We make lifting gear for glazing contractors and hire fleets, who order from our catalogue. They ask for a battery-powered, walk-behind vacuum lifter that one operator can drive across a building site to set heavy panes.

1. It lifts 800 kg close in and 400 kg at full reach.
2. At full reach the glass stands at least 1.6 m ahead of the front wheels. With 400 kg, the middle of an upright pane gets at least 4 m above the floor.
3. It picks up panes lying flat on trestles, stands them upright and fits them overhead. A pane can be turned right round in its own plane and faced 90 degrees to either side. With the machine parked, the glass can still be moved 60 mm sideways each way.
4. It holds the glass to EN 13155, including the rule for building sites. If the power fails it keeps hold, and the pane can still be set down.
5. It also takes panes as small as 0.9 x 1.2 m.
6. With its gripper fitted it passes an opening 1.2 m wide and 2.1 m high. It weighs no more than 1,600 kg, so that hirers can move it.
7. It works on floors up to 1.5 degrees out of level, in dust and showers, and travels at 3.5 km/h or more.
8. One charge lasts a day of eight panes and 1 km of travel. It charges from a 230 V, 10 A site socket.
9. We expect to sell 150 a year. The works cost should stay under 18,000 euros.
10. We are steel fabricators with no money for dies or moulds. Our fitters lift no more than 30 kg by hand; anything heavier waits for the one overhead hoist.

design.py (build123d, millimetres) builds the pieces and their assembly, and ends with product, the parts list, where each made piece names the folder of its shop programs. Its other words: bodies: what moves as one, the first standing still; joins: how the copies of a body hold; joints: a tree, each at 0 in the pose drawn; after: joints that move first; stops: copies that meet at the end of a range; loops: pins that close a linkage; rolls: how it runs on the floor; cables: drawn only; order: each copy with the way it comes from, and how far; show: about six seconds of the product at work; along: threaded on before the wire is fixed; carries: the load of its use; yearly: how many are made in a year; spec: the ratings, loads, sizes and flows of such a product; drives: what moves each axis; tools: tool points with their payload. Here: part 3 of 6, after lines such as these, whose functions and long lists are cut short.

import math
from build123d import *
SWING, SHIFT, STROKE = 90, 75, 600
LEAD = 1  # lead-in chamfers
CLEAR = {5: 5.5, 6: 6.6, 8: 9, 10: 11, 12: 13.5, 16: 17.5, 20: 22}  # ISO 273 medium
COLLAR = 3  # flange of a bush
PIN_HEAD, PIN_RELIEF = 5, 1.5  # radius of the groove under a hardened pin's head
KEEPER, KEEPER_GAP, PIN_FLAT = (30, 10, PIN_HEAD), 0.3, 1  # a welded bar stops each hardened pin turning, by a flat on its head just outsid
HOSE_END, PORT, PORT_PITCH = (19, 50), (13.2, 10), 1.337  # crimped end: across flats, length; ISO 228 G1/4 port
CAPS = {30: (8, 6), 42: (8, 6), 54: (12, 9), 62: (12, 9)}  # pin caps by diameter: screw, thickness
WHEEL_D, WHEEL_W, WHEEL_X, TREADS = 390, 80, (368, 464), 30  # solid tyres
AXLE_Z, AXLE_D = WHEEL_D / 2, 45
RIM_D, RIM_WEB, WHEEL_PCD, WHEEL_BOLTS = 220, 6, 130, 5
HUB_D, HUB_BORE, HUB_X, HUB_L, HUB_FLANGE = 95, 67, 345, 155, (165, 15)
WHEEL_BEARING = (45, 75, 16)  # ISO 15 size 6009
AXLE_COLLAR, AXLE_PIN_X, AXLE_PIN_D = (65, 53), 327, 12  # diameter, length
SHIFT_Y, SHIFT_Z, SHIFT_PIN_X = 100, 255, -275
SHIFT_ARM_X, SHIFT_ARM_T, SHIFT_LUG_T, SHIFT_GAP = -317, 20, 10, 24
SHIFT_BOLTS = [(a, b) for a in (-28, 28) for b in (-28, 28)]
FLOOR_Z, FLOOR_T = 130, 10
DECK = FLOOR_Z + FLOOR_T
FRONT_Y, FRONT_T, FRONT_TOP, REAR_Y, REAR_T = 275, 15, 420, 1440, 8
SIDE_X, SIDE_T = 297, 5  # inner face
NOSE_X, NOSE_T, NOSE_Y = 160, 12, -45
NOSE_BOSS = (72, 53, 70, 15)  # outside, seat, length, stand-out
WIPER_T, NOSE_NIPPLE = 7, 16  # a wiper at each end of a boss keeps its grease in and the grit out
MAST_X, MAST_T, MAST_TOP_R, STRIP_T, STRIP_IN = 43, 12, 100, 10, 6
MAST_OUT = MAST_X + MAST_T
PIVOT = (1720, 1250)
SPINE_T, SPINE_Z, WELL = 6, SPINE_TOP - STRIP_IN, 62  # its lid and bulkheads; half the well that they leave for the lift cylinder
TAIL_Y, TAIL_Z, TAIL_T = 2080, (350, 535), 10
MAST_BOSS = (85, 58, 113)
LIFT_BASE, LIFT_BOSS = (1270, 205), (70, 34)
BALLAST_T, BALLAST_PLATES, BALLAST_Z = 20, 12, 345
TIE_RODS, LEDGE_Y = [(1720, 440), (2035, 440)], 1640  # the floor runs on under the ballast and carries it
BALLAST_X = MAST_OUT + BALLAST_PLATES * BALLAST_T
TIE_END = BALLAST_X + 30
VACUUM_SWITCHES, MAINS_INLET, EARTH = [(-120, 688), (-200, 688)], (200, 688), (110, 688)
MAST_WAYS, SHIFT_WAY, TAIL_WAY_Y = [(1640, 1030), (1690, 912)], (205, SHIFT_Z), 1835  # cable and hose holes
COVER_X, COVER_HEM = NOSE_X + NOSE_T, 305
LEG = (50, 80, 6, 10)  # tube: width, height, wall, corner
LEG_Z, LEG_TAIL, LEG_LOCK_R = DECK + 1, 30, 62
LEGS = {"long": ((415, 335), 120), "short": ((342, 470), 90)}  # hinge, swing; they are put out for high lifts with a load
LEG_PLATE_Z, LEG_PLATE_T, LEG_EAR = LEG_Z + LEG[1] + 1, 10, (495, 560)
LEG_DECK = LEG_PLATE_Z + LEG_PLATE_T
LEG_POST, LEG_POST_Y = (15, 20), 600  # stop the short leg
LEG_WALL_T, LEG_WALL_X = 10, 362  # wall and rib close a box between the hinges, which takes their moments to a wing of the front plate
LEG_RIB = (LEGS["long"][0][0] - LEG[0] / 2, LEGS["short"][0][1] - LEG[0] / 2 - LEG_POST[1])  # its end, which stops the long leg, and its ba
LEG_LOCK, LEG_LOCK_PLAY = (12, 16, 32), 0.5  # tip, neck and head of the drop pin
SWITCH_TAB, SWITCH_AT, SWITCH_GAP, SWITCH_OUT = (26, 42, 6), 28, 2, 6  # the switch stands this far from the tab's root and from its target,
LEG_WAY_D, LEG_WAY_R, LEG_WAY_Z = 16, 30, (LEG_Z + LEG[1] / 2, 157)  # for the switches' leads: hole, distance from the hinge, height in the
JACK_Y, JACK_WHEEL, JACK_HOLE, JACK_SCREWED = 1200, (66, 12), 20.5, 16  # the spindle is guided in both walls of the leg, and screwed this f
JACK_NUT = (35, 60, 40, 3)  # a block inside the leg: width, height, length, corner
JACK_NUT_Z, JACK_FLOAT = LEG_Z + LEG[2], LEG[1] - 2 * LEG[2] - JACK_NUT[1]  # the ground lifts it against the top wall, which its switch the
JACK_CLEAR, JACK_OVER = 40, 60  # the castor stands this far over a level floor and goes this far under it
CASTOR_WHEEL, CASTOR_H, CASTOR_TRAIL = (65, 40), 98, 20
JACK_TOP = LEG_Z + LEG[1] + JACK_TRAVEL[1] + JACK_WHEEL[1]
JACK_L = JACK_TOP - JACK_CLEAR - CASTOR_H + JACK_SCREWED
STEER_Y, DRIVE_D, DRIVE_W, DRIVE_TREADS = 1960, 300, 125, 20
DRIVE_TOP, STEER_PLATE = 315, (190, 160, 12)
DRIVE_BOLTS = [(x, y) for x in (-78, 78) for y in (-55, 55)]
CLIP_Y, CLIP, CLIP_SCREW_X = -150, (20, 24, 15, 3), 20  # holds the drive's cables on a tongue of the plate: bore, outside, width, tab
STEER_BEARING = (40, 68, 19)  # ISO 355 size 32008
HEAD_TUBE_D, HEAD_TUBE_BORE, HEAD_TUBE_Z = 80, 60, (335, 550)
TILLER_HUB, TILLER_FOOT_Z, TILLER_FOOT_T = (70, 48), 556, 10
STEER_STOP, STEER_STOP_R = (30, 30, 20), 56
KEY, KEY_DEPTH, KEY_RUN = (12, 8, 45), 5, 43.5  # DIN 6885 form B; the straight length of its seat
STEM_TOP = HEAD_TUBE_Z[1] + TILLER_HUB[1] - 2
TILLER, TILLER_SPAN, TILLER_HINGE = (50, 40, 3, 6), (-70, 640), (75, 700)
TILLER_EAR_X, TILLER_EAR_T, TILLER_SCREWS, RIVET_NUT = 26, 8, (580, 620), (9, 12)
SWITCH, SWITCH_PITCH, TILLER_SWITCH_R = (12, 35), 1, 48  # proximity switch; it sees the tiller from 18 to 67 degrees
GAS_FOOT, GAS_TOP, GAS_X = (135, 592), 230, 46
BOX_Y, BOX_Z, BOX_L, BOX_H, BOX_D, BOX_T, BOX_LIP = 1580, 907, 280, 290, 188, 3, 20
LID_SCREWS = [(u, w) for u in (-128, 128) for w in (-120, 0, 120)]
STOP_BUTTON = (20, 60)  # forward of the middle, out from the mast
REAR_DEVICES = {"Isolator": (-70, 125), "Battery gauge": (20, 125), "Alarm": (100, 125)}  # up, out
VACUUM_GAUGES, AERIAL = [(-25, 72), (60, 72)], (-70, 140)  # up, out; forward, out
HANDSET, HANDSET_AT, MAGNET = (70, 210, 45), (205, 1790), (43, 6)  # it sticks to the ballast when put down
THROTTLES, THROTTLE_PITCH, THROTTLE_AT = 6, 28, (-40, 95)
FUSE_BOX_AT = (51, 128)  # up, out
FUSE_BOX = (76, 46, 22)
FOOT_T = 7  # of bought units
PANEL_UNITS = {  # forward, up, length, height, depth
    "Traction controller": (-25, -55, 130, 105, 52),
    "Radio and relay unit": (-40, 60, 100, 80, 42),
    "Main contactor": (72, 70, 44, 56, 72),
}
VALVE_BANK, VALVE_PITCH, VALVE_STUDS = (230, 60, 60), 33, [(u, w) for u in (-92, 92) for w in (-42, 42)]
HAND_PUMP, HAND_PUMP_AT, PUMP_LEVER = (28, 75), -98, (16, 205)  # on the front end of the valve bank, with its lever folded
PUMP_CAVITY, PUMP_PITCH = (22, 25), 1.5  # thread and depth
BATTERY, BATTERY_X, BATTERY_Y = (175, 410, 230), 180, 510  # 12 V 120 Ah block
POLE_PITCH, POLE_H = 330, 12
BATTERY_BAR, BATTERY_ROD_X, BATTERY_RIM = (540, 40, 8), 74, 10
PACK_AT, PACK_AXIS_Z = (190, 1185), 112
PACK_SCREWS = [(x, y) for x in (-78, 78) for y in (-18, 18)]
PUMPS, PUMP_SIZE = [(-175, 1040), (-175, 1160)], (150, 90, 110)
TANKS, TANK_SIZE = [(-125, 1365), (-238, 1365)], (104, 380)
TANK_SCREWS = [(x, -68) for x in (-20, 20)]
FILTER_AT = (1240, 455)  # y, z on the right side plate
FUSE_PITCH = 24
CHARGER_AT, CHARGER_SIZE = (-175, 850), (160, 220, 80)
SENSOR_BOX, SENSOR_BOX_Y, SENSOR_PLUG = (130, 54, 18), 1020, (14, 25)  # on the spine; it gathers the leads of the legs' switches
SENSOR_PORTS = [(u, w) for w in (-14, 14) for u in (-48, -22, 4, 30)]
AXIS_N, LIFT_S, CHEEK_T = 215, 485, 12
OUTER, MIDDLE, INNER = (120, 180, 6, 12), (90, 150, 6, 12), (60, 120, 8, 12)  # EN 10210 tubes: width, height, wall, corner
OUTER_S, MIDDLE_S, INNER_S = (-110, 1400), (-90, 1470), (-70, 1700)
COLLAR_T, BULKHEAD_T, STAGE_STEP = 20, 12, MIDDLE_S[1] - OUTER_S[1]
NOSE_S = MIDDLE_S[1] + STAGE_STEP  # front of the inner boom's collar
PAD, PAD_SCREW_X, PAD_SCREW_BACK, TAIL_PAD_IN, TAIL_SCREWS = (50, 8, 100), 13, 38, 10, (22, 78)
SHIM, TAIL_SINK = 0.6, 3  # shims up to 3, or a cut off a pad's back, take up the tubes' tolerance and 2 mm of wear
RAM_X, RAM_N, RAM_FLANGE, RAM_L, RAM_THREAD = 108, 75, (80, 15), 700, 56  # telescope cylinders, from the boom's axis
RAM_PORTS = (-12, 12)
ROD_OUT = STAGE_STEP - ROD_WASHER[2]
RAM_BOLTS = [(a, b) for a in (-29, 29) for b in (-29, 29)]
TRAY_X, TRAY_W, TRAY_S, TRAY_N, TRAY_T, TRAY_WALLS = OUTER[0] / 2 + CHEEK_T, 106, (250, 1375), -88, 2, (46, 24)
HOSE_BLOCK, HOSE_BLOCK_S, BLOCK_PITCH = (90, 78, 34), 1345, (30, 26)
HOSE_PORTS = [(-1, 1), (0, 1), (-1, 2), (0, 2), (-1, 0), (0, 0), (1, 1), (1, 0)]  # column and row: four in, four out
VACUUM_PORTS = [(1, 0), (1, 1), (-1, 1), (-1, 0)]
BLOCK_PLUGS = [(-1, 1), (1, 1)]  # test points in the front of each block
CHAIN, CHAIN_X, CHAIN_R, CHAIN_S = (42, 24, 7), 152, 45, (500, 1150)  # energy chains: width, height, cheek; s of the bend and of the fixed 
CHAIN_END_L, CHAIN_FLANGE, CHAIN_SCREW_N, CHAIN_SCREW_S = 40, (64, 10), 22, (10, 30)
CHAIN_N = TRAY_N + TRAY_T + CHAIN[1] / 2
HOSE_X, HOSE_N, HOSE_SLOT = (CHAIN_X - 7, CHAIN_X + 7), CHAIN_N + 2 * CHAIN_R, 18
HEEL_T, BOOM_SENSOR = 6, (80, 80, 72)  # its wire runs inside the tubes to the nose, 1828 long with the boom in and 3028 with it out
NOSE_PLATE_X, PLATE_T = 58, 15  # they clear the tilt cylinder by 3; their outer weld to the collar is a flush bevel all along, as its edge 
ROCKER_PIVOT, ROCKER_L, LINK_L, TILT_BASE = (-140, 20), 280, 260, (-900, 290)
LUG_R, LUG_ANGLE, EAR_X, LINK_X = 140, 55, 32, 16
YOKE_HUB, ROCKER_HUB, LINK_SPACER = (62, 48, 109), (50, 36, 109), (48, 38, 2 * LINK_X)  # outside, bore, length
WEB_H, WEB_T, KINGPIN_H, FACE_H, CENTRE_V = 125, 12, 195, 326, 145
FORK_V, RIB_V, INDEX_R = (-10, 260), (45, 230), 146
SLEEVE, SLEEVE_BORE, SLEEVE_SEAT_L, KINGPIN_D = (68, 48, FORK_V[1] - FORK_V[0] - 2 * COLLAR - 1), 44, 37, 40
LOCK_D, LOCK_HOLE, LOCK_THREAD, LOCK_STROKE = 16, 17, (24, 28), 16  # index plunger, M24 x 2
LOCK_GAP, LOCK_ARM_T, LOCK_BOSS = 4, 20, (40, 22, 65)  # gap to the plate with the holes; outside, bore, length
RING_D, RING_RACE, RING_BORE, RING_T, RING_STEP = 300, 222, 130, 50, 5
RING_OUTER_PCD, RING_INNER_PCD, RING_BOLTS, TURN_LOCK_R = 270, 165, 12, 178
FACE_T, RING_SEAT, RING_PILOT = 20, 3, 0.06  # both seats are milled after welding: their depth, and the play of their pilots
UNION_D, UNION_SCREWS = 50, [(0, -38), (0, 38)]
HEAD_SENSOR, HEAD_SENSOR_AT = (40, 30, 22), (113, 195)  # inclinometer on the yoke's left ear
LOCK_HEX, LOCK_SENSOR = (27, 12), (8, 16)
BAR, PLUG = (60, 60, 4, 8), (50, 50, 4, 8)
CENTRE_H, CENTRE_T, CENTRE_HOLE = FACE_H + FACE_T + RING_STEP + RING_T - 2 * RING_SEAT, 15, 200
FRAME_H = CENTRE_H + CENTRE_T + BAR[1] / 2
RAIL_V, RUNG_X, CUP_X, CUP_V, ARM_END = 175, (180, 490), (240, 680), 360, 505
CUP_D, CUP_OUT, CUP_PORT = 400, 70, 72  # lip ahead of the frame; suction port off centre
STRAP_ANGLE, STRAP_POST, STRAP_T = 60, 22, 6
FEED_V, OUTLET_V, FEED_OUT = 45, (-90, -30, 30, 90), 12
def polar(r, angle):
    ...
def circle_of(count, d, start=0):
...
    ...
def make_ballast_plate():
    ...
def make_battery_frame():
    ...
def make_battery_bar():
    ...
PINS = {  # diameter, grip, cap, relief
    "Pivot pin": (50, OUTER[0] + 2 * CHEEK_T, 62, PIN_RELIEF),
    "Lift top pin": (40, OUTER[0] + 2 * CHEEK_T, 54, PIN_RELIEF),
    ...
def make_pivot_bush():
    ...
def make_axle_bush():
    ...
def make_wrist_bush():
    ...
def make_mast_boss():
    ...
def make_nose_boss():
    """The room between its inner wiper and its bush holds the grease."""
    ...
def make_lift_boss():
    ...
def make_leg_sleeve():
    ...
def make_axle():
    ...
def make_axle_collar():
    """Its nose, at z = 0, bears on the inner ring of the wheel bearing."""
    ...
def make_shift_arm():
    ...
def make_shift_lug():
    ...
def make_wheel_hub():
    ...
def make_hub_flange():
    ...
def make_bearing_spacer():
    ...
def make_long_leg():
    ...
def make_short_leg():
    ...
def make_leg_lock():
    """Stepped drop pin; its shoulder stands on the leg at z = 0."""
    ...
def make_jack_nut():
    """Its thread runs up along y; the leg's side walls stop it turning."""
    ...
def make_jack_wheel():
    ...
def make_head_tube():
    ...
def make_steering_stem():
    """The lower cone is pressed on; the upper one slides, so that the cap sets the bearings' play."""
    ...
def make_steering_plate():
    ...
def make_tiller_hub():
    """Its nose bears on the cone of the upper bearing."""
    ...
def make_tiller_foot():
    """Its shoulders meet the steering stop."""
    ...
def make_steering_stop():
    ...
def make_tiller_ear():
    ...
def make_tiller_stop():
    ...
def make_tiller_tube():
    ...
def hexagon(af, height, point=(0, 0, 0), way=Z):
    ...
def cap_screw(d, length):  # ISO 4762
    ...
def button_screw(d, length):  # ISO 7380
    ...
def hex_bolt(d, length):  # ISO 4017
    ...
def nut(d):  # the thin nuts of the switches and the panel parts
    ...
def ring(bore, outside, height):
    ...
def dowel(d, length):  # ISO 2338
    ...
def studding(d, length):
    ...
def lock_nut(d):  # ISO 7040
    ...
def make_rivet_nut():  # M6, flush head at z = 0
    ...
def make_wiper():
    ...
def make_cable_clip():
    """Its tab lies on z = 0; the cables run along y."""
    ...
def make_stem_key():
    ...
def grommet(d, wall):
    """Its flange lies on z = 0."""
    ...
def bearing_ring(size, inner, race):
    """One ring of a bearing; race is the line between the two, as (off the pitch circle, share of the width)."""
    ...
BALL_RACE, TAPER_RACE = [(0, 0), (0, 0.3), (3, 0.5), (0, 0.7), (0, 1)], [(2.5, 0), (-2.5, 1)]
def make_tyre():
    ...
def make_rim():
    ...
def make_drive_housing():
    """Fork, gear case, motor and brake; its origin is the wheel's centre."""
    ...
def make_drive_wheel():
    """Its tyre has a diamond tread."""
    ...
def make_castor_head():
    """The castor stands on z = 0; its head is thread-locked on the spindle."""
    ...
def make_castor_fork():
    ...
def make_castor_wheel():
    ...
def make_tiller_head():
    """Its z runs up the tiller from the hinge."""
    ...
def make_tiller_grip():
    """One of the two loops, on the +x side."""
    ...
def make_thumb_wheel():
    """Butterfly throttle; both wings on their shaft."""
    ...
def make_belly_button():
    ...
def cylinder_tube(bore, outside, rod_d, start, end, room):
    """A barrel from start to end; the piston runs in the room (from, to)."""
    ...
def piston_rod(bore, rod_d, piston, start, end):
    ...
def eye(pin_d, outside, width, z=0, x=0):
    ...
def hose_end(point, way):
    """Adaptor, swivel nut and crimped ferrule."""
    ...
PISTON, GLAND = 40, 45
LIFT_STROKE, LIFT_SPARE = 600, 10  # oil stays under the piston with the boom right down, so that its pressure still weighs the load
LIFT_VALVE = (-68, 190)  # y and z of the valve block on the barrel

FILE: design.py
LIFT_END, TILT_END = round(LIFT_SPAN[0]) - 100, round(TILT_SPAN[0]) - 50
LIFT_ROOM, LIFT_PORT = (LIFT_END - GLAND - PISTON - LIFT_STROKE, LIFT_END - GLAND), (0, -66, LIFT_END - 85)
TILT_ROOM = (TILT_END - GLAND - PISTON - (TILT_SPAN[2] - TILT_SPAN[0]), TILT_END - GLAND)
GAS_END = round(GAS_SPAN[0]) - 25
GAS_SPARE = 2  # of the gas spring's stroke, beyond each of the tiller's stops
GAS_ROOM = (GAS_END - 20 - 2 * GAS_SPARE - (GAS_SPAN[2] - GAS_SPAN[0]), GAS_END - 12)
RAM_ROOM = (-25 - PISTON - STROKE, -25)
SHIFT_ROOM = (-10, 2 * SHIFT + 20)


def make_lift_barrel():
    with BuildPart() as part:
        block((60, 60, 100), (0, 0, 25))
        eye(40, 84, 2 * MAST_X - 2)
        cylinder_tube(90, 104, 50, LIFT_ROOM[0] - 15, LIFT_END, LIFT_ROOM)
        block((70, 50, 80), (0, *LIFT_VALVE))  # double counterbalance valve and pressure transducers
        block((26, 34, 30), (0, -62, LIFT_PORT[2]))  # rod-side port
        drill(PORT[0], PORT[1] + 3, LIFT_PORT, Z)
    return part.part


def make_hose_end():
    with BuildPart() as part:
        hose_end((0, 0, 0), Z)
        rod(*PORT, (0, 0, 0), -Z)
    return part.part


def make_lift_rod():
    with BuildPart() as part:
        piston_rod(90, 50, PISTON, LIFT_ROOM[0] + LIFT_SPARE - LIFT_SPAN[0], -46)
        rod(44, 20, (0, 0, -46))
        eye(40, 80, OUTER[0] - 2 * LIFT_BOSS[1] - 2)
    return part.part


def make_tilt_barrel():
    with BuildPart() as part:
        block((60, 44, 20), (0, 0, 20))
        eye(30, 56, 2 * NOSE_PLATE_X - 2)
        cylinder_tube(100, 110, 40, 34, TILT_END, TILT_ROOM)
        block((60, 40, 70), (0, 67, 70))  # double counterbalance valve and pressure transducers
    return part.part


def make_tilt_rod():
    with BuildPart() as part:
        piston_rod(100, 40, PISTON, TILT_ROOM[0] - TILT_SPAN[0], -42)
        block((2 * LINK_X - 2, 36, 24), (0, 0, -44))
        eye(30, 60, 2 * LINK_X - 2)
    return part.part


def make_telescope_barrel():
    """The face of its flange is at z = 0."""
    with BuildPart() as part:
        with BuildSketch():
            RectangleRounded(RAM_FLANGE[0], RAM_FLANGE[0], 8)
            holes(10, *RAM_BOLTS)
        extrude(amount=-RAM_FLANGE[1])
        rod(45, COLLAR_T, (0, 0, 0))
        cylinder_tube(50, 60, 30, -RAM_L, 0, RAM_ROOM)
        block((44, 36, 60), (0, 45, -RAM_L))  # pilot check valves
        for x in RAM_PORTS:
            hose_end((x, 45, -RAM_L), -Z)
    return part.part


def make_telescope_rod():
    """The shoulder of its M20 end is at z = 0."""
    with BuildPart() as part:
        piston_rod(50, 30, PISTON, RAM_ROOM[0] - ROD_OUT, 0)
        rod(20, RAM_THREAD, (0, 0, 0))
    return part.part


def make_shift_barrel():
    """The face of its rear flange is at z = 0."""
    with BuildPart() as part:
        with BuildSketch():
            RectangleRounded(76, 76, 8)
            holes(CLEAR[8], *SHIFT_BOLTS)
        extrude(amount=-10)
        cylinder_tube(32, 42, 18, -38, SHIFT_ROOM[1] + 28, SHIFT_ROOM)
    return part.part


def make_shift_rod():
    with BuildPart() as part:
        piston_rod(32, 18, 30, SHIFT_ROOM[0] + SHIFT - (COVER_X - SHIFT_PIN_X), -12)
        eye(16, 36, SHIFT_GAP - 2)
    return part.part


def make_gas_barrel():
    with BuildPart() as part:
        rod(8, 14, (0, 0, 6))
        eye(8.2, 16, 17, x=TILLER_EAR_X + TILLER_EAR_T + 8.7 - GAS_X)
        cylinder_tube(16, 19, 8, 16, GAS_END, GAS_ROOM)
    return part.part


def make_gas_rod():
    with BuildPart() as part:
        piston_rod(16, 8, 8, GAS_ROOM[0] + GAS_SPARE - GAS_SPAN[0], -6)
        eye(8.2, 16, 26, x=TILLER[0] / 2 + 13.2 - GAS_X)
    return part.part


# ================================================================ bought units: wrist and cups
def make_ring_inner():
    with BuildPart() as part:
        with BuildSketch(Plane.XZ):
            r = RING_RACE / 2 - 0.05
            outline((RING_BORE / 2, 0), (r, 0), (r, 17), (r + 10, 27), (r, 37), (r, RING_T), (RING_BORE / 2, RING_T))
        revolve(axis=Axis.Z)
        with Locations((0, 0, RING_T)), PolarLocations(RING_INNER_PCD / 2, RING_BOLTS, 15):
            CounterBoreHole(CLEAR[12] / 2, 10, 13)
    return part.part


def make_ring_outer():
    with BuildPart() as part:
        with BuildSketch(Plane.XZ):
            r, top = RING_RACE / 2 + 0.05, RING_STEP + RING_T
            outline((r, RING_STEP), (RING_D / 2, RING_STEP), (RING_D / 2, top), (r, top), (r, 37), (r + 10, 27), (r, 17))
        revolve(axis=Axis.Z)
        with PolarLocations(RING_OUTER_PCD / 2, RING_BOLTS):
            Hole(6)
    return part.part


def make_lock_body():
    """Spring index plunger; its shoulder is at z = 0. It can't be parked: let go, it rides on the plate and drops into the next hole."""
    with BuildPart() as part:
        hexagon(*LOCK_HEX)
        rod(*LOCK_THREAD, (0, 0, 0), -Z)
        rod(LOCK_BOSS[1] - 0.1, LOCK_BOSS[2], (0, 0, 0), -Z)
        drill(LOCK_D + 0.1, 100, (0, 0, 12), -Z)
        drill(19, LOCK_STROKE + 5, (0, 0, -24), Z)
    return part.part


def make_lock_pin():
    r, tip = LOCK_D / 2, -LOCK_BOSS[2] - LOCK_STROKE
    with BuildPart() as part:
        with BuildSketch(Plane.XZ):
            outline((0, 62), (0, tip), (r - 1, tip), (r, tip + 2), (r, -24), (9.4, -24), (9.4, -19), (r, -19), (r, 12.5), (10, 12.5), (10, 46), (16.5, 52), (16.5, 62, 5))
        revolve(axis=Axis.Z)
    return part.part


def make_lock_sensor():
    """Clips to a flat of the plunger; a magnet in the pin turns it on in the last 2 mm of the way home."""
    with BuildPart() as part:
        rod(*LOCK_SENSOR, (0, 0, 0))
    return part.part


def make_union_body():
    """Two-way rotary union; its flange lies on the face plate at z = 0."""
    with BuildPart() as part:
        with BuildSketch():
            Circle(46)
            holes(CLEAR[6], *UNION_SCREWS)
        extrude(amount=6)
        rod(UNION_D, 90, (0, 0, -50))
        drill(24.1, 60, (0, 0, 40), -Z)
    return part.part


def make_union_rotor():
    with BuildPart() as part:
        rod(24, 61, (0, 0, -20))
        rod(46, UNION_TOP - 40.2, (0, 0, 40.2))
        for hand in HANDS:
            drill(6, 14, (hand * 12, 0, UNION_TOP), -Z)
    return part.part


def make_cup_pad():
    """The front of the frame's tube is at z = 0."""
    r, lip = CUP_D / 2, CUP_OUT
    with BuildPart() as part:
        with BuildSketch(Plane.XZ):
            outline((0, lip - 26), (r - 32, lip - 26, 10), (r, lip - 5, 4), (r, lip), (r - 9, lip), (r - 16, lip - 5), (r - 20, lip - 3), (r - 42, lip - 14, 20), (52, lip - 14), (48, lip - 11), (0, lip - 11))
        revolve(axis=Axis.Z)
        drill(16, 30, (CUP_PORT, 0, lip - 26), Z)
    return part.part


def make_cup_back():
    """Cast back with its sprung swivel stem and shut-off cock."""
    top = CUP_OUT - 26
    with BuildPart() as part:
        with BuildSketch(Plane.XZ):
            outline((0, top), (0, -BAR[1] - 24), (8, -BAR[1] - 24), (8, 0), (19, 0), (19, 4), (15, 4), (15, 16), (28, 20), (34, top - 10), (155, top - 7), (155, top))
        revolve(axis=Axis.Z)
        with PolarLocations(85, 6, 30):
            block((114, 6, 8), (0, 0, top - 14))
        hexagon(19, 40, (CUP_PORT, 0, top - 44))
        block((30, 6, 4), (CUP_PORT + 20, 0, top - 32))
        drill(8, 44, (CUP_PORT, 0, top), -Z)
    return part.part


def make_tube_cap():
    with BuildPart() as part:
        with BuildSketch():
            RectangleRounded(BAR[0], BAR[1], BAR[3])
        extrude(amount=6)
        with BuildSketch():
            hollow((BAR[0] - 2 * BAR[2], BAR[1] - 2 * BAR[2], 2, BAR[3] - BAR[2]))
        extrude(amount=-16)
    return part.part


def make_fitting():
    """Push-in fitting for 8 mm tube, M10 x 1."""
    with BuildPart() as part:
        hexagon(14, 6)
        rod(13, 14, (0, 0, 0))
        rod(10, 7, (0, 0, 0), -Z)
        Hole(3)
    return part.part


def junction_block(ports):
    """Turns the lines back at the front of a tray; it stands on y = 0."""
    w, h, t = HOSE_BLOCK
    with BuildPart() as part:
        Box(w, h, t, align=(Align.CENTER, Align.MIN, Align.CENTER))
        fillet(part.edges().filter_by(Axis.X).group_by(Axis.Y)[-1], 6)
        for x in (-25, 25):
            drill(6, 14, (x, 0, 0), Y)
        for port in ports:
            hose_end((*block_port(*port), -t / 2), -Z)
        for port in BLOCK_PLUGS:
            drill(PORT[0], PORT[1] + 3, (*block_port(*port), t / 2), -Z)
    return part.part


def make_block_plug():
    with BuildPart() as part:
        hexagon(HOSE_END[0], 7)
        rod(*PORT, (0, 0, 0), -Z)
    return part.part


def make_hose_block():
    return junction_block(HOSE_PORTS)


def make_vacuum_block():
    return junction_block(VACUUM_PORTS)


def chain_end():
    """The last link of an energy chain, along z; its crossbars clip off to take the hoses."""
    w, h, cheek = CHAIN
    block((w, h, CHAIN_END_L), (0, 0, 0))
    block((w - 2 * cheek, HOSE_SLOT, CHAIN_END_L), (0, 0, 0), Mode.SUBTRACT)


def make_chain_foot():
    with BuildPart() as part:
        chain_end()
        for x, s in CHAIN_FOOT_HOLES:
            drill(5, 10, (x, -CHAIN[1] / 2, s), Y)
    return part.part


def make_chain_head():
    with BuildPart() as part:
        with BuildSketch():
            RectangleRounded(CHAIN[0], CHAIN_FLANGE[0], 8)
            holes(6, (0, -CHAIN_SCREW_N), (0, CHAIN_SCREW_N))
        extrude(amount=CHAIN_FLANGE[1])
        chain_end()
    return part.part


# ================================================================ bought units: supply, hydraulics, vacuum and controls
def footed(size, r=6):
    """A case with a foot at each end."""
    with BuildSketch() as base:
        RectangleRounded(size[0] + 32, min(size[1], 40), 5)
        holes(CLEAR[6], *feet(size))
    with BuildSketch() as case:
        RectangleRounded(*size[:2], r)
    extrude(base.sketch, FOOT_T)
    extrude(case.sketch, size[2])


def make_battery():
    with BuildPart() as part:
        block(BATTERY, (0, 0, 0))
        fillet(part.edges().filter_by(Axis.Z), 8)
        for hand in HANDS:
            rod(20, POLE_H, (0, hand * POLE_PITCH / 2, BATTERY[2]))
            drill(8, 15, (0, hand * POLE_PITCH / 2, BATTERY[2] + POLE_H), -Z)  # M8 terminals
    return part.part


def make_terminal_fuse():
    """Sits on the plus pole, with a cube fuse and a stud for each of its three leads."""
    with BuildPart() as part:
        with BuildSketch():
            outline((-11, -11, 4), (11, -11, 4), (36, 22), (36, 50, 4), (-36, 50, 4), (-36, 22))
            holes(CLEAR[8], (0, 0))
        extrude(amount=4)
        for k in (-1, 0, 1):
            block((20, 20, 12), (k * FUSE_PITCH, 36, 4))
            rod(8, 12, (k * FUSE_PITCH, 36, 16))
    return part.part


def make_power_pack():
    """Tank, pump block and motor along y, on a screwed foot and a rest under the tank."""
    with BuildPart() as part:
        with BuildSketch():
            RectangleRounded(184, 66, 6)
            holes(CLEAR[10], *PACK_SCREWS)
        extrude(amount=10)
        block((112, 70, 170), (0, 0, 10))
        rod(200, 385, (0, -35, PACK_AXIS_Z), -Y)
        block((90, 30, 30), (0, -370, 0))
        rod(44, 30, (0, -340, PACK_AXIS_Z + 92))  # filler
        rod(115, 195, (0, 35, PACK_AXIS_Z), Y)
        block((56, 60, 50), (0, 140, PACK_AXIS_Z + 52))  # start contactor
    return part.part


def make_vacuum_pump():
    length, w, h = PUMP_SIZE
    with BuildPart() as part:
        footed((length, w, 14))
        rod(76, 95, (-length / 2, 0, 50), X)
        block((60, w - 10, h - 14), (length / 2 - 30, 0, 14))
    return part.part


def make_vacuum_tank():
    d, h = TANK_SIZE
    with BuildPart() as part:
        with BuildSketch():
            outline((-32, -80, 6), (32, -80, 6), (32, 30, 6), (-32, 30, 6))
            holes(CLEAR[6], *TANK_SCREWS)
        extrude(amount=FOOT_T)
        with BuildSketch(Plane.XZ):
            outline((0, FOOT_T), (d / 2, FOOT_T, 20), (d / 2, h, 35), (0, h))
        revolve(axis=Axis.Z)
        with BuildSketch(Plane.XZ):
            outline((0, FOOT_T + 3), (d / 2 - 2, FOOT_T + 3, 18), (d / 2 - 2, h - 10, 33), (0, h - 10))
        revolve(axis=Axis.Z, mode=Mode.SUBTRACT)
        drill(20, 12, (0, 0, h), -Z)
    return part.part


def make_vacuum_valve():
    """Filter with water trap, check valve and release solenoid in one block, on the tank's M20 x 1.5 boss."""
    with BuildPart() as part:
        block((44, 44, 40), (0, 0, 0))
        rod(20, 10, (0, 0, 0), -Z)
        rod(30, 36, (0, 0, 40))
    return part.part


def make_oil_filter():
    """Its head lies against the side plate at x = 0."""
    with BuildPart() as part:
        block((60, 116, 50), (-30, 0, -25))
        rod(56, 95, (-32, 0, -25), -Z)
        for y, _ in FILTER_BOLTS:
            drill(10, 16, (0, y - FILTER_AT[0], 0), -X)
    return part.part


def make_fuse_box():
    with BuildPart() as part:
        with BuildSketch():
            RectangleRounded(*FUSE_BOX[:2], 4)
        extrude(amount=FUSE_BOX[2])
        for _, out in FUSE_BOX_SCREWS:
            drill(5, 10, (out - FUSE_BOX_AT[1], 0, 0), Z)
    return part.part


def make_charger():
    with BuildPart() as part:
        footed(CHARGER_SIZE)
        with Locations((0, 0, CHARGER_SIZE[2] - 10)), GridLocations(16, 1, 9, 1):
            Box(9, CHARGER_SIZE[1], 10, align=UPRIGHT, mode=Mode.SUBTRACT)
    return part.part


def panel_unit(name, studs):
    size = PANEL_UNITS[name][2:]
    with BuildPart() as part:
        footed(size, 4)
        for spot in studs:
            rod(10, 10, (*spot, size[2]))
    return part.part


def make_valve_bank():
    """Five 4/3 solenoid valves on one manifold, each with a lever that works it by hand."""
    with BuildPart() as part:
        with BuildSketch():
            RectangleRounded(VALVE_BANK[0] - 20, 102, 5)
            holes(CLEAR[6], *VALVE_STUDS)
        extrude(amount=FOOT_T)
        block(VALVE_BANK, (0, 0, 0))
        for k in range(-2, 3):
            block((31, 66, 46), (k * VALVE_PITCH, 0, VALVE_BANK[2]))
            rod(28, 170, (k * VALVE_PITCH, -85, VALVE_BANK[2] + 26), Y)
            rod(6, 24, (k * VALVE_PITCH, 22, VALVE_BANK[2] + 46))
            rod(14, 12, (k * VALVE_PITCH, 22, VALVE_BANK[2] + 66))
        drill(*PUMP_CAVITY, (HAND_PUMP_AT, 0, VALVE_BANK[2]), -Z)
    return part.part


def make_hand_pump():
    """Screws into the manifold at z = 0 and feeds its pressure gallery; the lever folds out and pulls out to twice its length."""
    (d, h), (lever_d, _) = HAND_PUMP, PUMP_LEVER
    with BuildPart() as part:
        rod(d, h, (0, 0, 0))
        rod(PUMP_CAVITY[0], PUMP_CAVITY[1] - LEAD, (0, 0, 0), -Z)
        block((d, lever_d + 8, lever_d + 12), (0, 0, h))
        rod(*PUMP_LEVER, (0, 0, h + lever_d), X)
    return part.part


def make_throttle_bank():
    """One throttle for each hose to the boom; it lies on z = 0."""
    with BuildPart() as part:
        with BuildSketch():
            RectangleRounded(THROTTLES * THROTTLE_PITCH, 114, 5)
            holes(CLEAR[5], *[(w - THROTTLE_AT[1], v - THROTTLE_AT[0]) for v, w in THROTTLE_SCREWS])
        extrude(amount=FOOT_T)
        for k in range(THROTTLES):
            x = (k - (THROTTLES - 1) / 2) * THROTTLE_PITCH
            block((24, 44, 28), (x, 0, 4))
            rod(22, 26, (x, 0, 32))
            for hand in HANDS:
                hose_end((x, hand * 22, 20), Y * hand)
    return part.part


def make_boom_sensor():
    with BuildPart() as part:
        footed(BOOM_SENSOR, 15)
    return part.part


def make_head_sensor():
    with BuildPart() as part:
        footed(HEAD_SENSOR, 4)
    return part.part


def make_sensor_box():
    with BuildPart() as part:
        footed(SENSOR_BOX)
        for spot in SENSOR_PORTS:
            rod(*SENSOR_PLUG, (*spot, SENSOR_BOX[2]))
    return part.part


def make_wire_stop():
    with BuildPart() as part:
        hexagon(10, 6)
        rod(6, BULKHEAD_T, (0, 0, 0), -Z)
        Hole(0.75)
    return part.part


def make_proximity_switch():
    """Its sensing face is at z = 0."""
    with BuildPart() as part:
        rod(*SWITCH, (0, 0, 0))
    return part.part


def make_handset():
    """Ten keys for the cylinders, two that must both be pressed to release the pane, and a stop button."""
    w, length, h = HANDSET
    with BuildPart() as part:
        block(HANDSET, (0, 0, 0))
        fillet(part.edges().filter_by(Axis.Z), 15)
        fillet(part.edges().group_by(Axis.Z)[-1], 6)
        with Locations((0, 20, h)), GridLocations(30, 24, 2, 6):
            Cylinder(8, 3, align=UPRIGHT)
        rod(20, 8, (0, 32 - length / 2, h))
        rod(32, 10, (0, 32 - length / 2, h + 8))
        drill(*MAGNET, (0, 0, 0), Z)
    return part.part


def make_handset_magnet():
    with BuildPart() as part:
        rod(*MAGNET, (0, 0, 0))
    return part.part

def make_aerial():
    with BuildPart() as part:
        add(panel_part(30, 16, 4))
        with Locations((0, 0, 16)):
            Cone(6, 3, 140, align=UPRIGHT)
    return part.part


def panel_part(d, height, dome):
    """A head on z = 0 with an M22 x 1.5 neck behind the panel."""
    with BuildPart() as part:
        with BuildSketch(Plane.XZ):
            outline((0, -36), (11, -36), (11, 0), (15, 0), (15, height * 0.4), (d / 2, height * 0.4), (d / 2, height, dome), (0, height))
        revolve(axis=Axis.Z)
    return part.part


# ================================================================ where the copies go
def upright(x, way=1):
    """A tube of the frame that runs up (1) or down (-1), with y toward the pane."""
    return FACE * Plane((x, 0, FRAME_H), x_dir=(-way, 0, 0), z_dir=(0, way, 0)).location


def pair(x, t):
    """The right and left of two plates whose inner faces are at x."""
    return side(x), side(-x - t)


def boom_pair(x, t):
    return flank(x + t), flank(-x)


def both_ends(x, y=0, z=0):
    return [at((hand * x, y, z), X * hand) for hand in HANDS]


def leg_place(kind, hand):
    return Plane((*leg_spot(LEGS[kind][0], 0, 0, hand), LEG_Z + LEG[1] / 2), x_dir=X * -hand, z_dir=Y).location


def leg_point(kind, hand, r, z):
    return Pos(*leg_spot(LEGS[kind][0], r, 0, hand), z)


def jack_place(kind, hand, z):
    return Pos(hand * LEGS[kind][0][0], JACK_Y, z)


FLIP = Rot(180, 0, 0)
KING = HEAD * Pos(0, -KINGPIN_H, 0)
ROCKER = NOSE * aimed(back(ROCKER_PIVOT), back(KNEE))
LINK = NOSE * aimed(back(LUG), back(KNEE))
LIFT_RAM = aimed(LIFT_BASE, LIFT_PIN)
TILT_RAM = NOSE * aimed(back(TILT_BASE), back(KNEE))
GAS_SPRING = STEER * Pos(GAS_X, 0, 0) * aimed(GAS_FOOT, GAS_PIN)
SHIFT_RAM = Pos(0, SHIFT_Y, SHIFT_Z) * flank(COVER_X)
RAMS = [TUBES * Pos(hand * RAM_X, RAM_N, span[1] - COLLAR_T) * Rot(0, 0, turn) for hand, span, turn in ((-1, OUTER_S, 0), (1, MIDDLE_S, 180))]
HUBS = [Pos(0, 0, AXLE_Z) * side(HUB_X), Pos(0, 0, AXLE_Z) * flank(-HUB_X)]
WHEELS = [(hub * Pos(0, 0, x - HUB_X), way) for hub in HUBS for x, way in zip(WHEEL_X, (-1, 1))]
HUB_SEATS = [hub * Pos(0, 0, z) for hub in HUBS for z in (0, HUB_L - WHEEL_BEARING[2])]
STEER_SEATS = [STEER * at((0, 0, z), way) for z, way in zip(HEAD_TUBE_Z, (Z, -Z))]
DRIVE = STEER * Pos(0, 0, DRIVE_D / 2)
BATTERIES = [Pos(hand * BATTERY_X, BATTERY_Y, DECK) for hand in HANDS]
POLES = [battery * Pos(0, end * POLE_PITCH / 2, BATTERY[2] + POLE_H) for battery in BATTERIES for end in (-1, 1)]  # the last is the plus pole
BOXES = [RIGHT_BOX, LEFT_BOX]
BOX_TOP = Pos(0, BOX_H / 2 + BOX_T, 0) * Rot(90, 0, 0)
STUDS = [LEFT_BOX * Pos(*spot) for spot in UNIT_STUDS] + [RIGHT_BOX * Pos(*spot) for spot in VALVE_STUDS]
CLINCH_NUTS = [RIGHT_BOX * at((BOX_L / 2 - BOX_T, *spot), -X) for spot in THROTTLE_SCREWS] + [box * at((*spot, BOX_D - BOX_T), -Z) for box in BOXES for spot in LID_SCREWS]
GROMMETS = [at((hand * (MAST_OUT + BOX_T), *MAST_WAYS[k]), X * hand) for hand, k in ((1, 0), (-1, 0), (-1, 1))] + [Pos(0, TAIL_WAY_Y, TAIL_Z[1] + TAIL_T)]
THROTTLE = RIGHT_BOX * Plane((BOX_L / 2, *THROTTLE_AT), x_dir=-Z, z_dir=X).location
PANEL_PARTS = {  # place, thickness of the panel
    "Stop button": [(LEFT_BOX * at((STOP_BUTTON[0], BOX_H / 2 + BOX_T, STOP_BUTTON[1]), Y), BOX_T)],
    **{name: [(LEFT_BOX * at((-BOX_L / 2, *spot), -X), BOX_T)] for name, spot in REAR_DEVICES.items()},
    "Vacuum switch": [(at((x, REAR_Y, z), Y), REAR_T) for x, z in VACUUM_SWITCHES],
    "Mains inlet": [(at((MAINS_INLET[0], REAR_Y, MAINS_INLET[1]), Y), REAR_T)],
    "Aerial": [(LEFT_BOX * at((AERIAL[0], BOX_H / 2 + BOX_T, AERIAL[1]), Y), BOX_T)],
    "Vacuum gauge": [(LEFT_BOX * at((-BOX_L / 2, *spot), -X), BOX_T) for spot in VACUUM_GAUGES],
}
SLEEVED = ((OUTER, OUTER_S), (MIDDLE, MIDDLE_S))
MOUTHS = [TUBES * walls(section, section[2] + SHIM)[k] * Pos(0, 0, span[1]) for section, span in SLEEVED for k in (0, 1, 3)]
SOLES = [TUBES * walls(section, section[2])[2] * Pos(0, 0, span[1]) for section, span in SLEEVED]
TAILS = [TUBES * wall * Pos(0, 0, span[0] + TAIL_PAD_IN) for section, span in ((MIDDLE, MIDDLE_S), (INNER, INNER_S)) for wall in walls(section, -SHIM)]
SHIMS = [pad * Pos(0, 0, -PAD[2]) * Rot(90, 0, 0) * Pos(0, 0, -SHIM) for pad in MOUTHS] + [pad * Rot(90, 0, 0) for pad in TAILS]
HOSE_BLOCKS = [TUBES * Pos(hand * (TRAY_X + TRAY_W / 2), TRAY_N + TRAY_T, HOSE_BLOCK_S) for hand in HANDS]
CHAIN_FEET = [TUBES * Pos(hand * CHAIN_X, CHAIN_N, CHAIN_S[1]) for hand in HANDS]
CHAIN_HEADS = [TUBES * Pos(hand * CHAIN_X, HOSE_N, NOSE_S - COLLAR_T) * FLIP for hand in HANDS]
ROD_ENDS = [ram * Pos(0, 0, STAGE_STEP) for ram in RAMS]  # on the back of the next collar
HEEL = TUBES * Pos(0, 0, OUTER_S[0] - HEEL_T)
DRIVE_CLIP = STEER * Pos(0, CLIP_Y, DRIVE_TOP) * FLIP
JACK_NUTS = [jack_place(*leg_, JACK_NUT_Z + JACK_NUT[1] / 2) * across(0) for leg_ in LEG_PLACES]
CASTORS = [jack_place(*leg_, JACK_CLEAR) for leg_ in LEG_PLACES]
CASTOR_AXLES = [castor * Pos(0, CASTOR_TRAIL, CASTOR_WHEEL[0] / 2) * side(0) for castor in CASTORS]
LOCK_SWITCHES = [  # each looks at the head of a drop pin in the hole of a leg that is right out
    Pos(*leg_spot(LEGS[kind][0], LEG_LOCK_R, LEGS[kind][1], hand), LEG_DECK + SWITCH_AT) * (flank if hand > 0 else side)(-hand * (LEG_LOCK[2] / 2 + SWITCH_GAP)) for kind, hand in LEG_PLACES
]
JACK_SWITCHES = [jack_place(*leg_, JACK_NUT_Z + JACK_NUT[1] - SWITCH_GAP) * Pos(0, -JACK_NUT[2] / 2 - SWITCH_AT, 0) * FLIP for leg_ in LEG_PLACES]
SWITCHES = [  # place of the sensing face, and how far behind it the nut sits
    (STEER * at((-TILLER_EAR_X, *TILLER_SWITCH), -X), TILLER_EAR_T),
    *[(place, SWITCH_OUT + SWITCH_TAB[2]) for place in LOCK_SWITCHES + JACK_SWITCHES],
]
LEG_GROMMETS = (
    [leg_place(*leg_) * at((LEG[0] / 2, 0, LEG_WAY_R), X) for leg_ in LEG_PLACES]
    + both_ends(LEG_WALL_X + LEG_WALL_T, *LEG_WAYS["long"])
    + both_ends(-SIDE_X, *LEG_WAYS["long"])[::-1]
    + [place for spot in (LEG_WAYS["short"], *LOCK_WAYS.values()) for place in both_ends(SIDE_X + SIDE_T, *spot)]
)
SPINE_BOX = Pos(0, SENSOR_BOX_Y, SPINE_Z) * Rot(0, 0, 90)
INCLINOMETER = HEAD * Plane((-EAR_X - PLATE_T, *back(HEAD_SENSOR_AT)), x_dir=Z, z_dir=-X).location
NOSE_BOSSES = [Pos(0, 0, AXLE_Z) * plate * Rot(0, 0, 180) for plate in (side(COVER_X + NOSE_BOSS[3] - NOSE_BOSS[2]), flank(NOSE_BOSS[2] - COVER_X - NOSE_BOSS[3]))]
WIPERS = [boss * end for end in (Pos(0, 0, NOSE_BOSS[2] + COLLAR), Pos(0, 0, WIPER_T) * FLIP) for boss in NOSE_BOSSES]
RING = FACE * Pos(0, 0, FACE_H + FACE_T - RING_SEAT)
UNION_SEAT = FACE * Pos(0, 0, FACE_H + FACE_T)
CENTRE = FACE * Pos(0, 0, CENTRE_H + CENTRE_T)
STRAP = CENTRE * Rot(0, 0, STRAP_ANGLE) * Pos(0, 0, STRAP_POST)
LOCKS = [KING * Pos(*SWING_LOCK, SWING_LOCK_V), FACE * Pos(0, TURN_LOCK_R, TURN_LOCK_H) * FLIP]
LOCK_SENSORS = [lock * Rot(0, 0, 30) * at((LOCK_HEX[0] / 2, 0, LOCK_HEX[1] / 2), X) for lock in LOCKS]
GREASED = {  # place, sizes
    "Mast boss": (Pos(0, *PIVOT) * Rot(30, 0, 0) * side(-MAST_BOSS[2] / 2) * Rot(0, 0, -90), MAST_BOSS),
    "Rocker hub": (ROCKER * side(-ROCKER_HUB[2] / 2) * Rot(0, 0, 180), ROCKER_HUB),
    "Yoke hub": (HEAD * side(-YOKE_HUB[2] / 2) * Rot(0, 0, 180), YOKE_HUB),
    "Swing sleeve": (KING * Pos(0, 0, (sum(FORK_V) - SLEEVE[2]) / 2) * Rot(0, 0, -90), SLEEVE),
}
LEG_POSTS = [  # the inner one stops the short leg when stowed, the outer one when it is out
    Pos(0, y, DECK) * (side(x) if hand > 0 else flank(-x))
    for hand in HANDS for x, y in ((SIDE_X + SIDE_T, LEG_POST_Y), (LEG_RIB[0] - LEG_POST[0], LEG_RIB[1] + LEG_POST[1] / 2))
]
CUP_PLACES = [FACE * Pos(x, v, FRAME_H + BAR[1] / 2) * Rot(0, 0, 180 * (x > 0)) for x, v in CUPS]
MANIFOLDS = [upright(hand * RUNG_X[0], -hand) for hand in HANDS]
FITTINGS = [rung * at((BAR[0] / 2, 0, v), X) for rung in MANIFOLDS for v in OUTLET_V] + [rung * at((-BAR[0] / 2, FEED_OUT, row * FEED_V), -X) for rung in MANIFOLDS for row in HANDS]


def through(kind, place, y=0, z=0, hand=1, turn=0):
    """A pin along x, with its head on the right or on the left; a flat on the head faces up unless it is turned."""
    return kind, place * Pos(0, y, z) * (side if hand > 0 else flank)(hand * PINS[kind][1] / 2) * Rot(0, 0, turn)


PIN_PLACES = {
    "pivot": through("Pivot pin", BOOM),
    "lift top": through("Lift top pin", BOOM, -LIFT_S),
    "lift base": through("Lift base pin", WORLD, *LIFT_BASE, hand=-1),  # it is drawn out on the side away from the power pack
    "tilt": through("Tilt pin", NOSE),
    "rocker": through("Nose pin", NOSE, *back(ROCKER_PIVOT)),
    "tilt base": through("Nose pin", NOSE, *back(TILT_BASE)),
    "lug": through("Link pin", HEAD, *back(polar(LUG_R, LUG_ANGLE))),
    "knee": through("Link pin", ROCKER, 0, ROCKER_L, turn=180),
    "tiller": through("Tiller pin", HANDLE),
    "shift": ("Shift pin", at((SHIFT_PIN_X, SHIFT_Y + PINS["Shift pin"][1] / 2, SHIFT_Z), Y)),
    **{(kind, hand): ("Leg pin", leg_point(kind, hand, 0, LEG_DECK)) for kind, hand in LEG_PLACES},
}
KEPT = {"pivot": "Boom cheek-1", "lift top": "Boom cheek-1", "lift base": "Lift boss-2", "lug": "Yoke ear-1", "knee": "Rocker-1"}  # what each keeper is welded to
KEPT_ON_NOSE = ("tilt", "rocker", "tilt base")
NIPPLES = (
    [place * at((0, size[0] / 2, size[2] / 2), Y) for place, size in GREASED.values()]
    + [boss * at((0, NOSE_BOSS[0] / 2, NOSE_NIPPLE), Y) for boss in NOSE_BOSSES]
    + [PIN_PLACES[key][1] * Pos(0, 0, PIN_HEAD) for key in ("lug", "knee")]
)
CAP_PLACES = {  # diameter, place
    **{key: (PINS[kind][2], place * Pos(0, 0, -PINS[kind][1] - 0.4) * FLIP) for key, (kind, place) in PIN_PLACES.items()},
    **{("axle", hand): (54, hub * Pos(0, 0, HUB_L)) for hand, hub in zip(HANDS, HUBS)},
    "stem": (54, STEER * Pos(0, 0, HEAD_TUBE_Z[1] + TILLER_HUB[1])),
    "kingpin top": (54, KING * Pos(0, 0, FORK_V[1] + PLATE_T + 0.2)),
    "kingpin foot": (54, KING * Pos(0, 0, FORK_V[0] - PLATE_T - 0.2) * FLIP),
}


def pins(kind, shape):
    return [place * shape for name, place in PIN_PLACES.values() if name == kind]


def keepers(keys, shape):
    return [place * Pos(0, PINS[kind][0] / 2 + PIN_FLAT + KEEPER_GAP, 0) * shape for kind, place in map(PIN_PLACES.get, keys)]


def caps(d, shape):
    return [place * shape for size, place in CAP_PLACES.values() if size == d]


def cap_screws(thread, shape):
    return [place * Pos(0, 0, CAPS[size][1]) * shape for size, place in CAP_PLACES.values() if CAPS[size][0] == thread]


def each(shape, places):
    return [place * shape for place in places]


def on_wall(box, spots, z):
    return [box * Pos(*spot, z) for spot in spots]


if __name__ == "__main__":
    m6x12, m6x16, m5x8 = button_screw(6, 12), cap_screw(6, 16), button_screw(5, 8)
    m20_nut, wrist_bush = lock_nut(20), make_wrist_bush()
    assembly = Compound(children=[
        # chassis weldment
        Pos(0, 0, FLOOR_Z) * make_floor(),  # Floor-1
        *each(make_mast_plate(), pair(MAST_X, MAST_T)),  # Mast plate
        aimed(*MAST_FRONT) * across(STRIP_IN + STRIP_T) * make_mast_front(),  # Mast front-1
        aimed(*MAST_BACK) * Pos(0, 0, 2) * across(-STRIP_IN) * make_mast_back(),  # Mast back-1
        Pos(0, 0, TAIL_Z[0] + 1) * across(TAIL_Y - STRIP_IN) * make_tail_end(),  # Tail end-1
        Pos(0, 0, SPINE_Z - SPINE_T) * make_spine_lid(),  # Spine lid-1
        *each(make_spine_bulkhead(), [Pos(0, 0, DECK) * across(y) for y in WELL_Y]),  # Spine bulkhead
        aimed(*HAUNCH_PLATE) * across(SPINE_T) * make_haunch_plate(),  # Haunch plate-1
        *each(make_tail_plate(), [Pos(0, 0, TAIL_Z[1]), Pos(0, 0, TAIL_Z[0] - TAIL_T)]),  # Tail plate
        Pos(0, STEER_Y, HEAD_TUBE_Z[0]) * make_head_tube(),  # Head tube-1
        GREASED["Mast boss"][0] * make_mast_boss(),  # Mast boss-1
        *each(make_lift_boss(), both_ends(MAST_OUT, *LIFT_BASE) + [BOOM * end for end in both_ends(OUTER[0] / 2 - LIFT_BOSS[1], -LIFT_S)]),  # Lift boss
        across(FRONT_Y + FRONT_T) * make_front_plate(),  # Front plate-1
        across(REAR_Y) * make_rear_plate(),  # Rear plate-1
        side(SIDE_X) * make_right_side_plate(),  # Right side plate-1
        side(-SIDE_X - SIDE_T) * make_left_side_plate(),  # Left side plate-1
        side(NOSE_X) * make_right_nose_cheek(),  # Right nose cheek-1
        side(-COVER_X) * make_left_nose_cheek(),  # Left nose cheek-1
        *each(make_nose_boss(), NOSE_BOSSES),  # Nose boss
        across(NOSE_Y) * make_bumper(),  # Bumper-1
        *each(make_leg_plate(), [Pos(0, 0, LEG_PLATE_Z), Pos(0, 0, LEG_DECK) * Rot(0, 180, 0)]),  # Leg plate
        *each(make_leg_wall(), pair(LEG_WALL_X, LEG_WALL_T)),  # Leg wall
        *each(make_leg_rib(), [Pos(hand * (SIDE_X + SIDE_T + LEG_RIB[0]) / 2, 0, DECK) * across(LEG_RIB[1]) for hand in HANDS]),  # Leg rib
        *each(make_leg_post(), LEG_POSTS),  # Leg post
        *each(make_switch_tab(), [place * Pos(0, -SWITCH_AT, SWITCH_OUT) for place in LOCK_SWITCHES + JACK_SWITCHES]),  # Switch tab
        Pos(0, STEER_Y - STEER_STOP_R - STEER_STOP[1], TAIL_Z[1] + TAIL_T) * make_steering_stop(),  # Steering stop-1
        *each(make_pivot_bush(), both_ends(MAST_BOSS[2] / 2, *PIVOT)),  # Pivot bush
        *each(make_axle_bush(), both_ends(COVER_X + NOSE_BOSS[3], 0, AXLE_Z)),  # Axle bush
        *each(make_wiper(), WIPERS),  # Wiper
        # ballast
        *each(make_ballast_plate(), [pair(MAST_OUT + k * BALLAST_T, BALLAST_T)[h] for h in (0, 1) for k in range(BALLAST_PLATES)]),  # Ballast plate
        *each(studding(20, 2 * TIE_END), [at((TIE_END, *spot), X) for spot in TIE_RODS]),  # Tie rod
        *each(ring(21, 37, 3), [end for spot in TIE_RODS for end in both_ends(BALLAST_X, *spot)]),  # Tie washer
        *each(m20_nut, [end for spot in TIE_RODS for end in both_ends(BALLAST_X + 3, *spot)]),  # Tie nut
        # front axle and side shift
        Pos(0, 0, AXLE_Z) * side(0) * make_axle(),  # Axle-1
        *each(make_axle_collar(), [hub * Rot(0, 180, 0) for hub in HUBS]),  # Axle collar
        *each(dowel(AXLE_PIN_D, 60), [at((hand * AXLE_PIN_X, -30, AXLE_Z), Y) for hand in HANDS]),  # Collar dowel
        side(SHIFT_ARM_X) * make_shift_arm(),  # Shift arm-1
        *each(make_shift_lug(), [Pos(SHIFT_PIN_X, 0, SHIFT_Z) * across(y) for y in (SHIFT_Y - SHIFT_GAP / 2, SHIFT_Y + SHIFT_GAP / 2 + SHIFT_LUG_T)]),  # Shift lug
        SHIFT_RAM * make_shift_barrel(),  # Shift barrel-1
        SHIFT_RAM * Pos(0, 0, COVER_X - SHIFT_PIN_X) * make_shift_rod(),  # Shift rod-1
        *each(cap_screw(8, 20), [SHIFT_RAM * Pos(*spot, -10) * FLIP for spot in SHIFT_BOLTS]),  # Shift screw
        *each(make_wheel_hub(), HUBS),  # Wheel hub
        *each(make_hub_flange(), [wheel * Pos(0, 0, -way * (RIM_WEB + HUB_FLANGE[1]) / 2 - HUB_FLANGE[1] / 2) for wheel, way in WHEELS]),  # Hub flange
        *each(bearing_ring(WHEEL_BEARING, True, BALL_RACE), HUB_SEATS),  # Wheel bearing inner
        *each(bearing_ring(WHEEL_BEARING, False, BALL_RACE), HUB_SEATS),  # Wheel bearing outer
        *each(make_bearing_spacer(), [hub * Pos(0, 0, WHEEL_BEARING[2]) for hub in HUBS]),  # Bearing spacer
        *each(make_rim(), [wheel for wheel, _ in WHEELS]),  # Rim
        *each(make_tyre(), [wheel for wheel, _ in WHEELS]),  # Tyre
        *each(hex_bolt(12, 20), [wheel * at((*spot, way * RIM_WEB / 2), Z * way) for wheel, way in WHEELS for spot in circle_of(WHEEL_BOLTS, WHEEL_PCD)]),  # Wheel bolt
        # support legs
        *each(make_long_leg(), [leg_place("long", hand) for hand in HANDS]),  # Long leg
        *each(make_short_leg(), [leg_place("short", hand) for hand in HANDS]),  # Short leg
        *each(make_leg_lock(), [leg_point(*leg_, LEG_LOCK_R, LEG_Z + LEG[1]) for leg_ in LEG_PLACES]),  # Leg lock
        *each(make_leg_sleeve(), [leg_point(*leg_, 0, LEG_Z) for leg_ in LEG_PLACES]),  # Leg sleeve
        *each(make_jack_nut(), JACK_NUTS),  # Jack nut
        *each(studding(20, JACK_L), [jack_place(*leg_, JACK_TOP) for leg_ in LEG_PLACES]),  # Jack spindle
        *each(make_jack_wheel(), [jack_place(*leg_, JACK_TOP - JACK_WHEEL[1]) for leg_ in LEG_PLACES]),  # Jack wheel
        *each(make_castor_head(), CASTORS),  # Castor head
        *each(make_castor_fork(), CASTORS),  # Castor fork
        *each(make_castor_wheel(), CASTOR_AXLES),  # Castor wheel
        *each(make_proximity_switch(), [place for place, _ in SWITCHES]),  # Proximity switch
        *each(nut(12), [place * Pos(0, 0, behind) for place, behind in SWITCHES]),  # Switch nut
        *each(grommet(LEG_WAY_D, LEG_WALL_T), LEG_GROMMETS),  # Leg grommet
        # steering, drive and tiller
        *each(bearing_ring(STEER_BEARING, True, TAPER_RACE), STEER_SEATS),  # Steering cone
        *each(bearing_ring(STEER_BEARING, False, TAPER_RACE), STEER_SEATS),  # Steering cup
        STEER * Pos(0, 0, DRIVE_TOP) * make_steering_stem(),  # Steering stem-1
        STEER * Pos(0, 0, DRIVE_TOP) * make_steering_plate(),  # Steering plate-1
        DRIVE_CLIP * make_cable_clip(),  # Cable clip-1
        DRIVE_CLIP * Pos(CLIP_SCREW_X, 0, CLIP[3]) * cap_screw(6, 12),  # Clip screw-1
        DRIVE * make_drive_housing(),  # Drive housing-1
        DRIVE * side(0) * make_drive_wheel(),  # Drive wheel-1
        *each(hex_bolt(10, 30), on_wall(STEER, DRIVE_BOLTS, DRIVE_TOP + STEER_PLATE[2])),  # Drive bolt
        STEER * Pos(0, 0, HEAD_TUBE_Z[1]) * make_tiller_hub(),  # Tiller hub-1
        STEER * Pos(0, 0, STEM_TOP - KEY_RUN) * make_stem_key(),  # Stem key-1
        STEER * Pos(0, 0, TILLER_FOOT_Z) * make_tiller_foot(),  # Tiller foot-1
        *each(make_tiller_ear(), [STEER * plate for plate in pair(TILLER_EAR_X, TILLER_EAR_T)]),  # Tiller ear
        *each(make_tiller_stop(), [STEER * at((0, *spot), X) for spot in TILLER_STOPS]),  # Tiller stop
        HANDLE * make_tiller_tube(),  # Tiller tube-1
        *each(make_rivet_nut(), [HANDLE * at((0, TILLER[1] / 2, z), Y) for z in TILLER_SCREWS]),  # Rivet nut
        HANDLE * make_tiller_head(),  # Tiller head-1
        *each(make_tiller_grip(), [HANDLE, HANDLE * Rot(0, 0, 180)]),  # Tiller grip
        HANDLE * make_thumb_wheel(),  # Thumb wheel-1
        HANDLE * make_belly_button(),  # Belly button-1
        *each(button_screw(6, 20), [HANDLE * at((0, TILLER[1] / 2 + 7, z), Y) for z in TILLER_SCREWS]),  # Head screw
        GAS_SPRING * make_gas_barrel(),  # Gas spring barrel-1
        GAS_SPRING * Pos(0, 0, GAS_SPAN[1]) * make_gas_rod(),  # Gas spring rod-1
        GAS_SPRING * at((5.5, 0, 0), X) * cap_screw(8, 40),  # Gas spring foot screw-1
        GAS_SPRING * at((5.5, 0, GAS_SPAN[1]), X) * cap_screw(8, 90),  # Gas spring top screw-1
        *each(lock_nut(8), [HANDLE * at((-TILLER[0] / 2, 0, GAS_TOP), -X), STEER * at((TILLER_EAR_X, *GAS_FOOT), -X)]),  # Gas spring nut
        # under the hood
        *each(make_battery_frame(), BATTERIES),  # Battery frame
        *each(make_battery(), BATTERIES),  # Battery
        POLES[-1] * make_terminal_fuse(),  # Terminal fuse-1
        *each(hex_bolt(8, 12), [*POLES[:-1], POLES[-1] * Pos(0, 0, 4)]),  # Pole bolt
        Pos(0, BATTERY_Y, DECK + BATTERY[2]) * make_battery_bar(),  # Battery bar-1
        *each(studding(8, 270), [Pos(hand * BATTERY_ROD_X, BATTERY_Y, FLOOR_Z + 260) for hand in HANDS]),  # Battery rod
        *each(lock_nut(8), [at((hand * BATTERY_ROD_X, BATTERY_Y, z), way) for z, way in ((DECK + BATTERY[2] + BATTERY_BAR[2], Z), (FLOOR_Z, -Z)) for hand in HANDS]),  # Battery nut
        Pos(*PACK_AT, DECK) * make_power_pack(),  # Power pack-1
        *each(cap_screw(10, 20), on_wall(Pos(*PACK_AT), PACK_SCREWS, DECK + 10)),  # Pack screw
        Pos(SIDE_X, *FILTER_AT) * make_oil_filter(),  # Oil filter-1
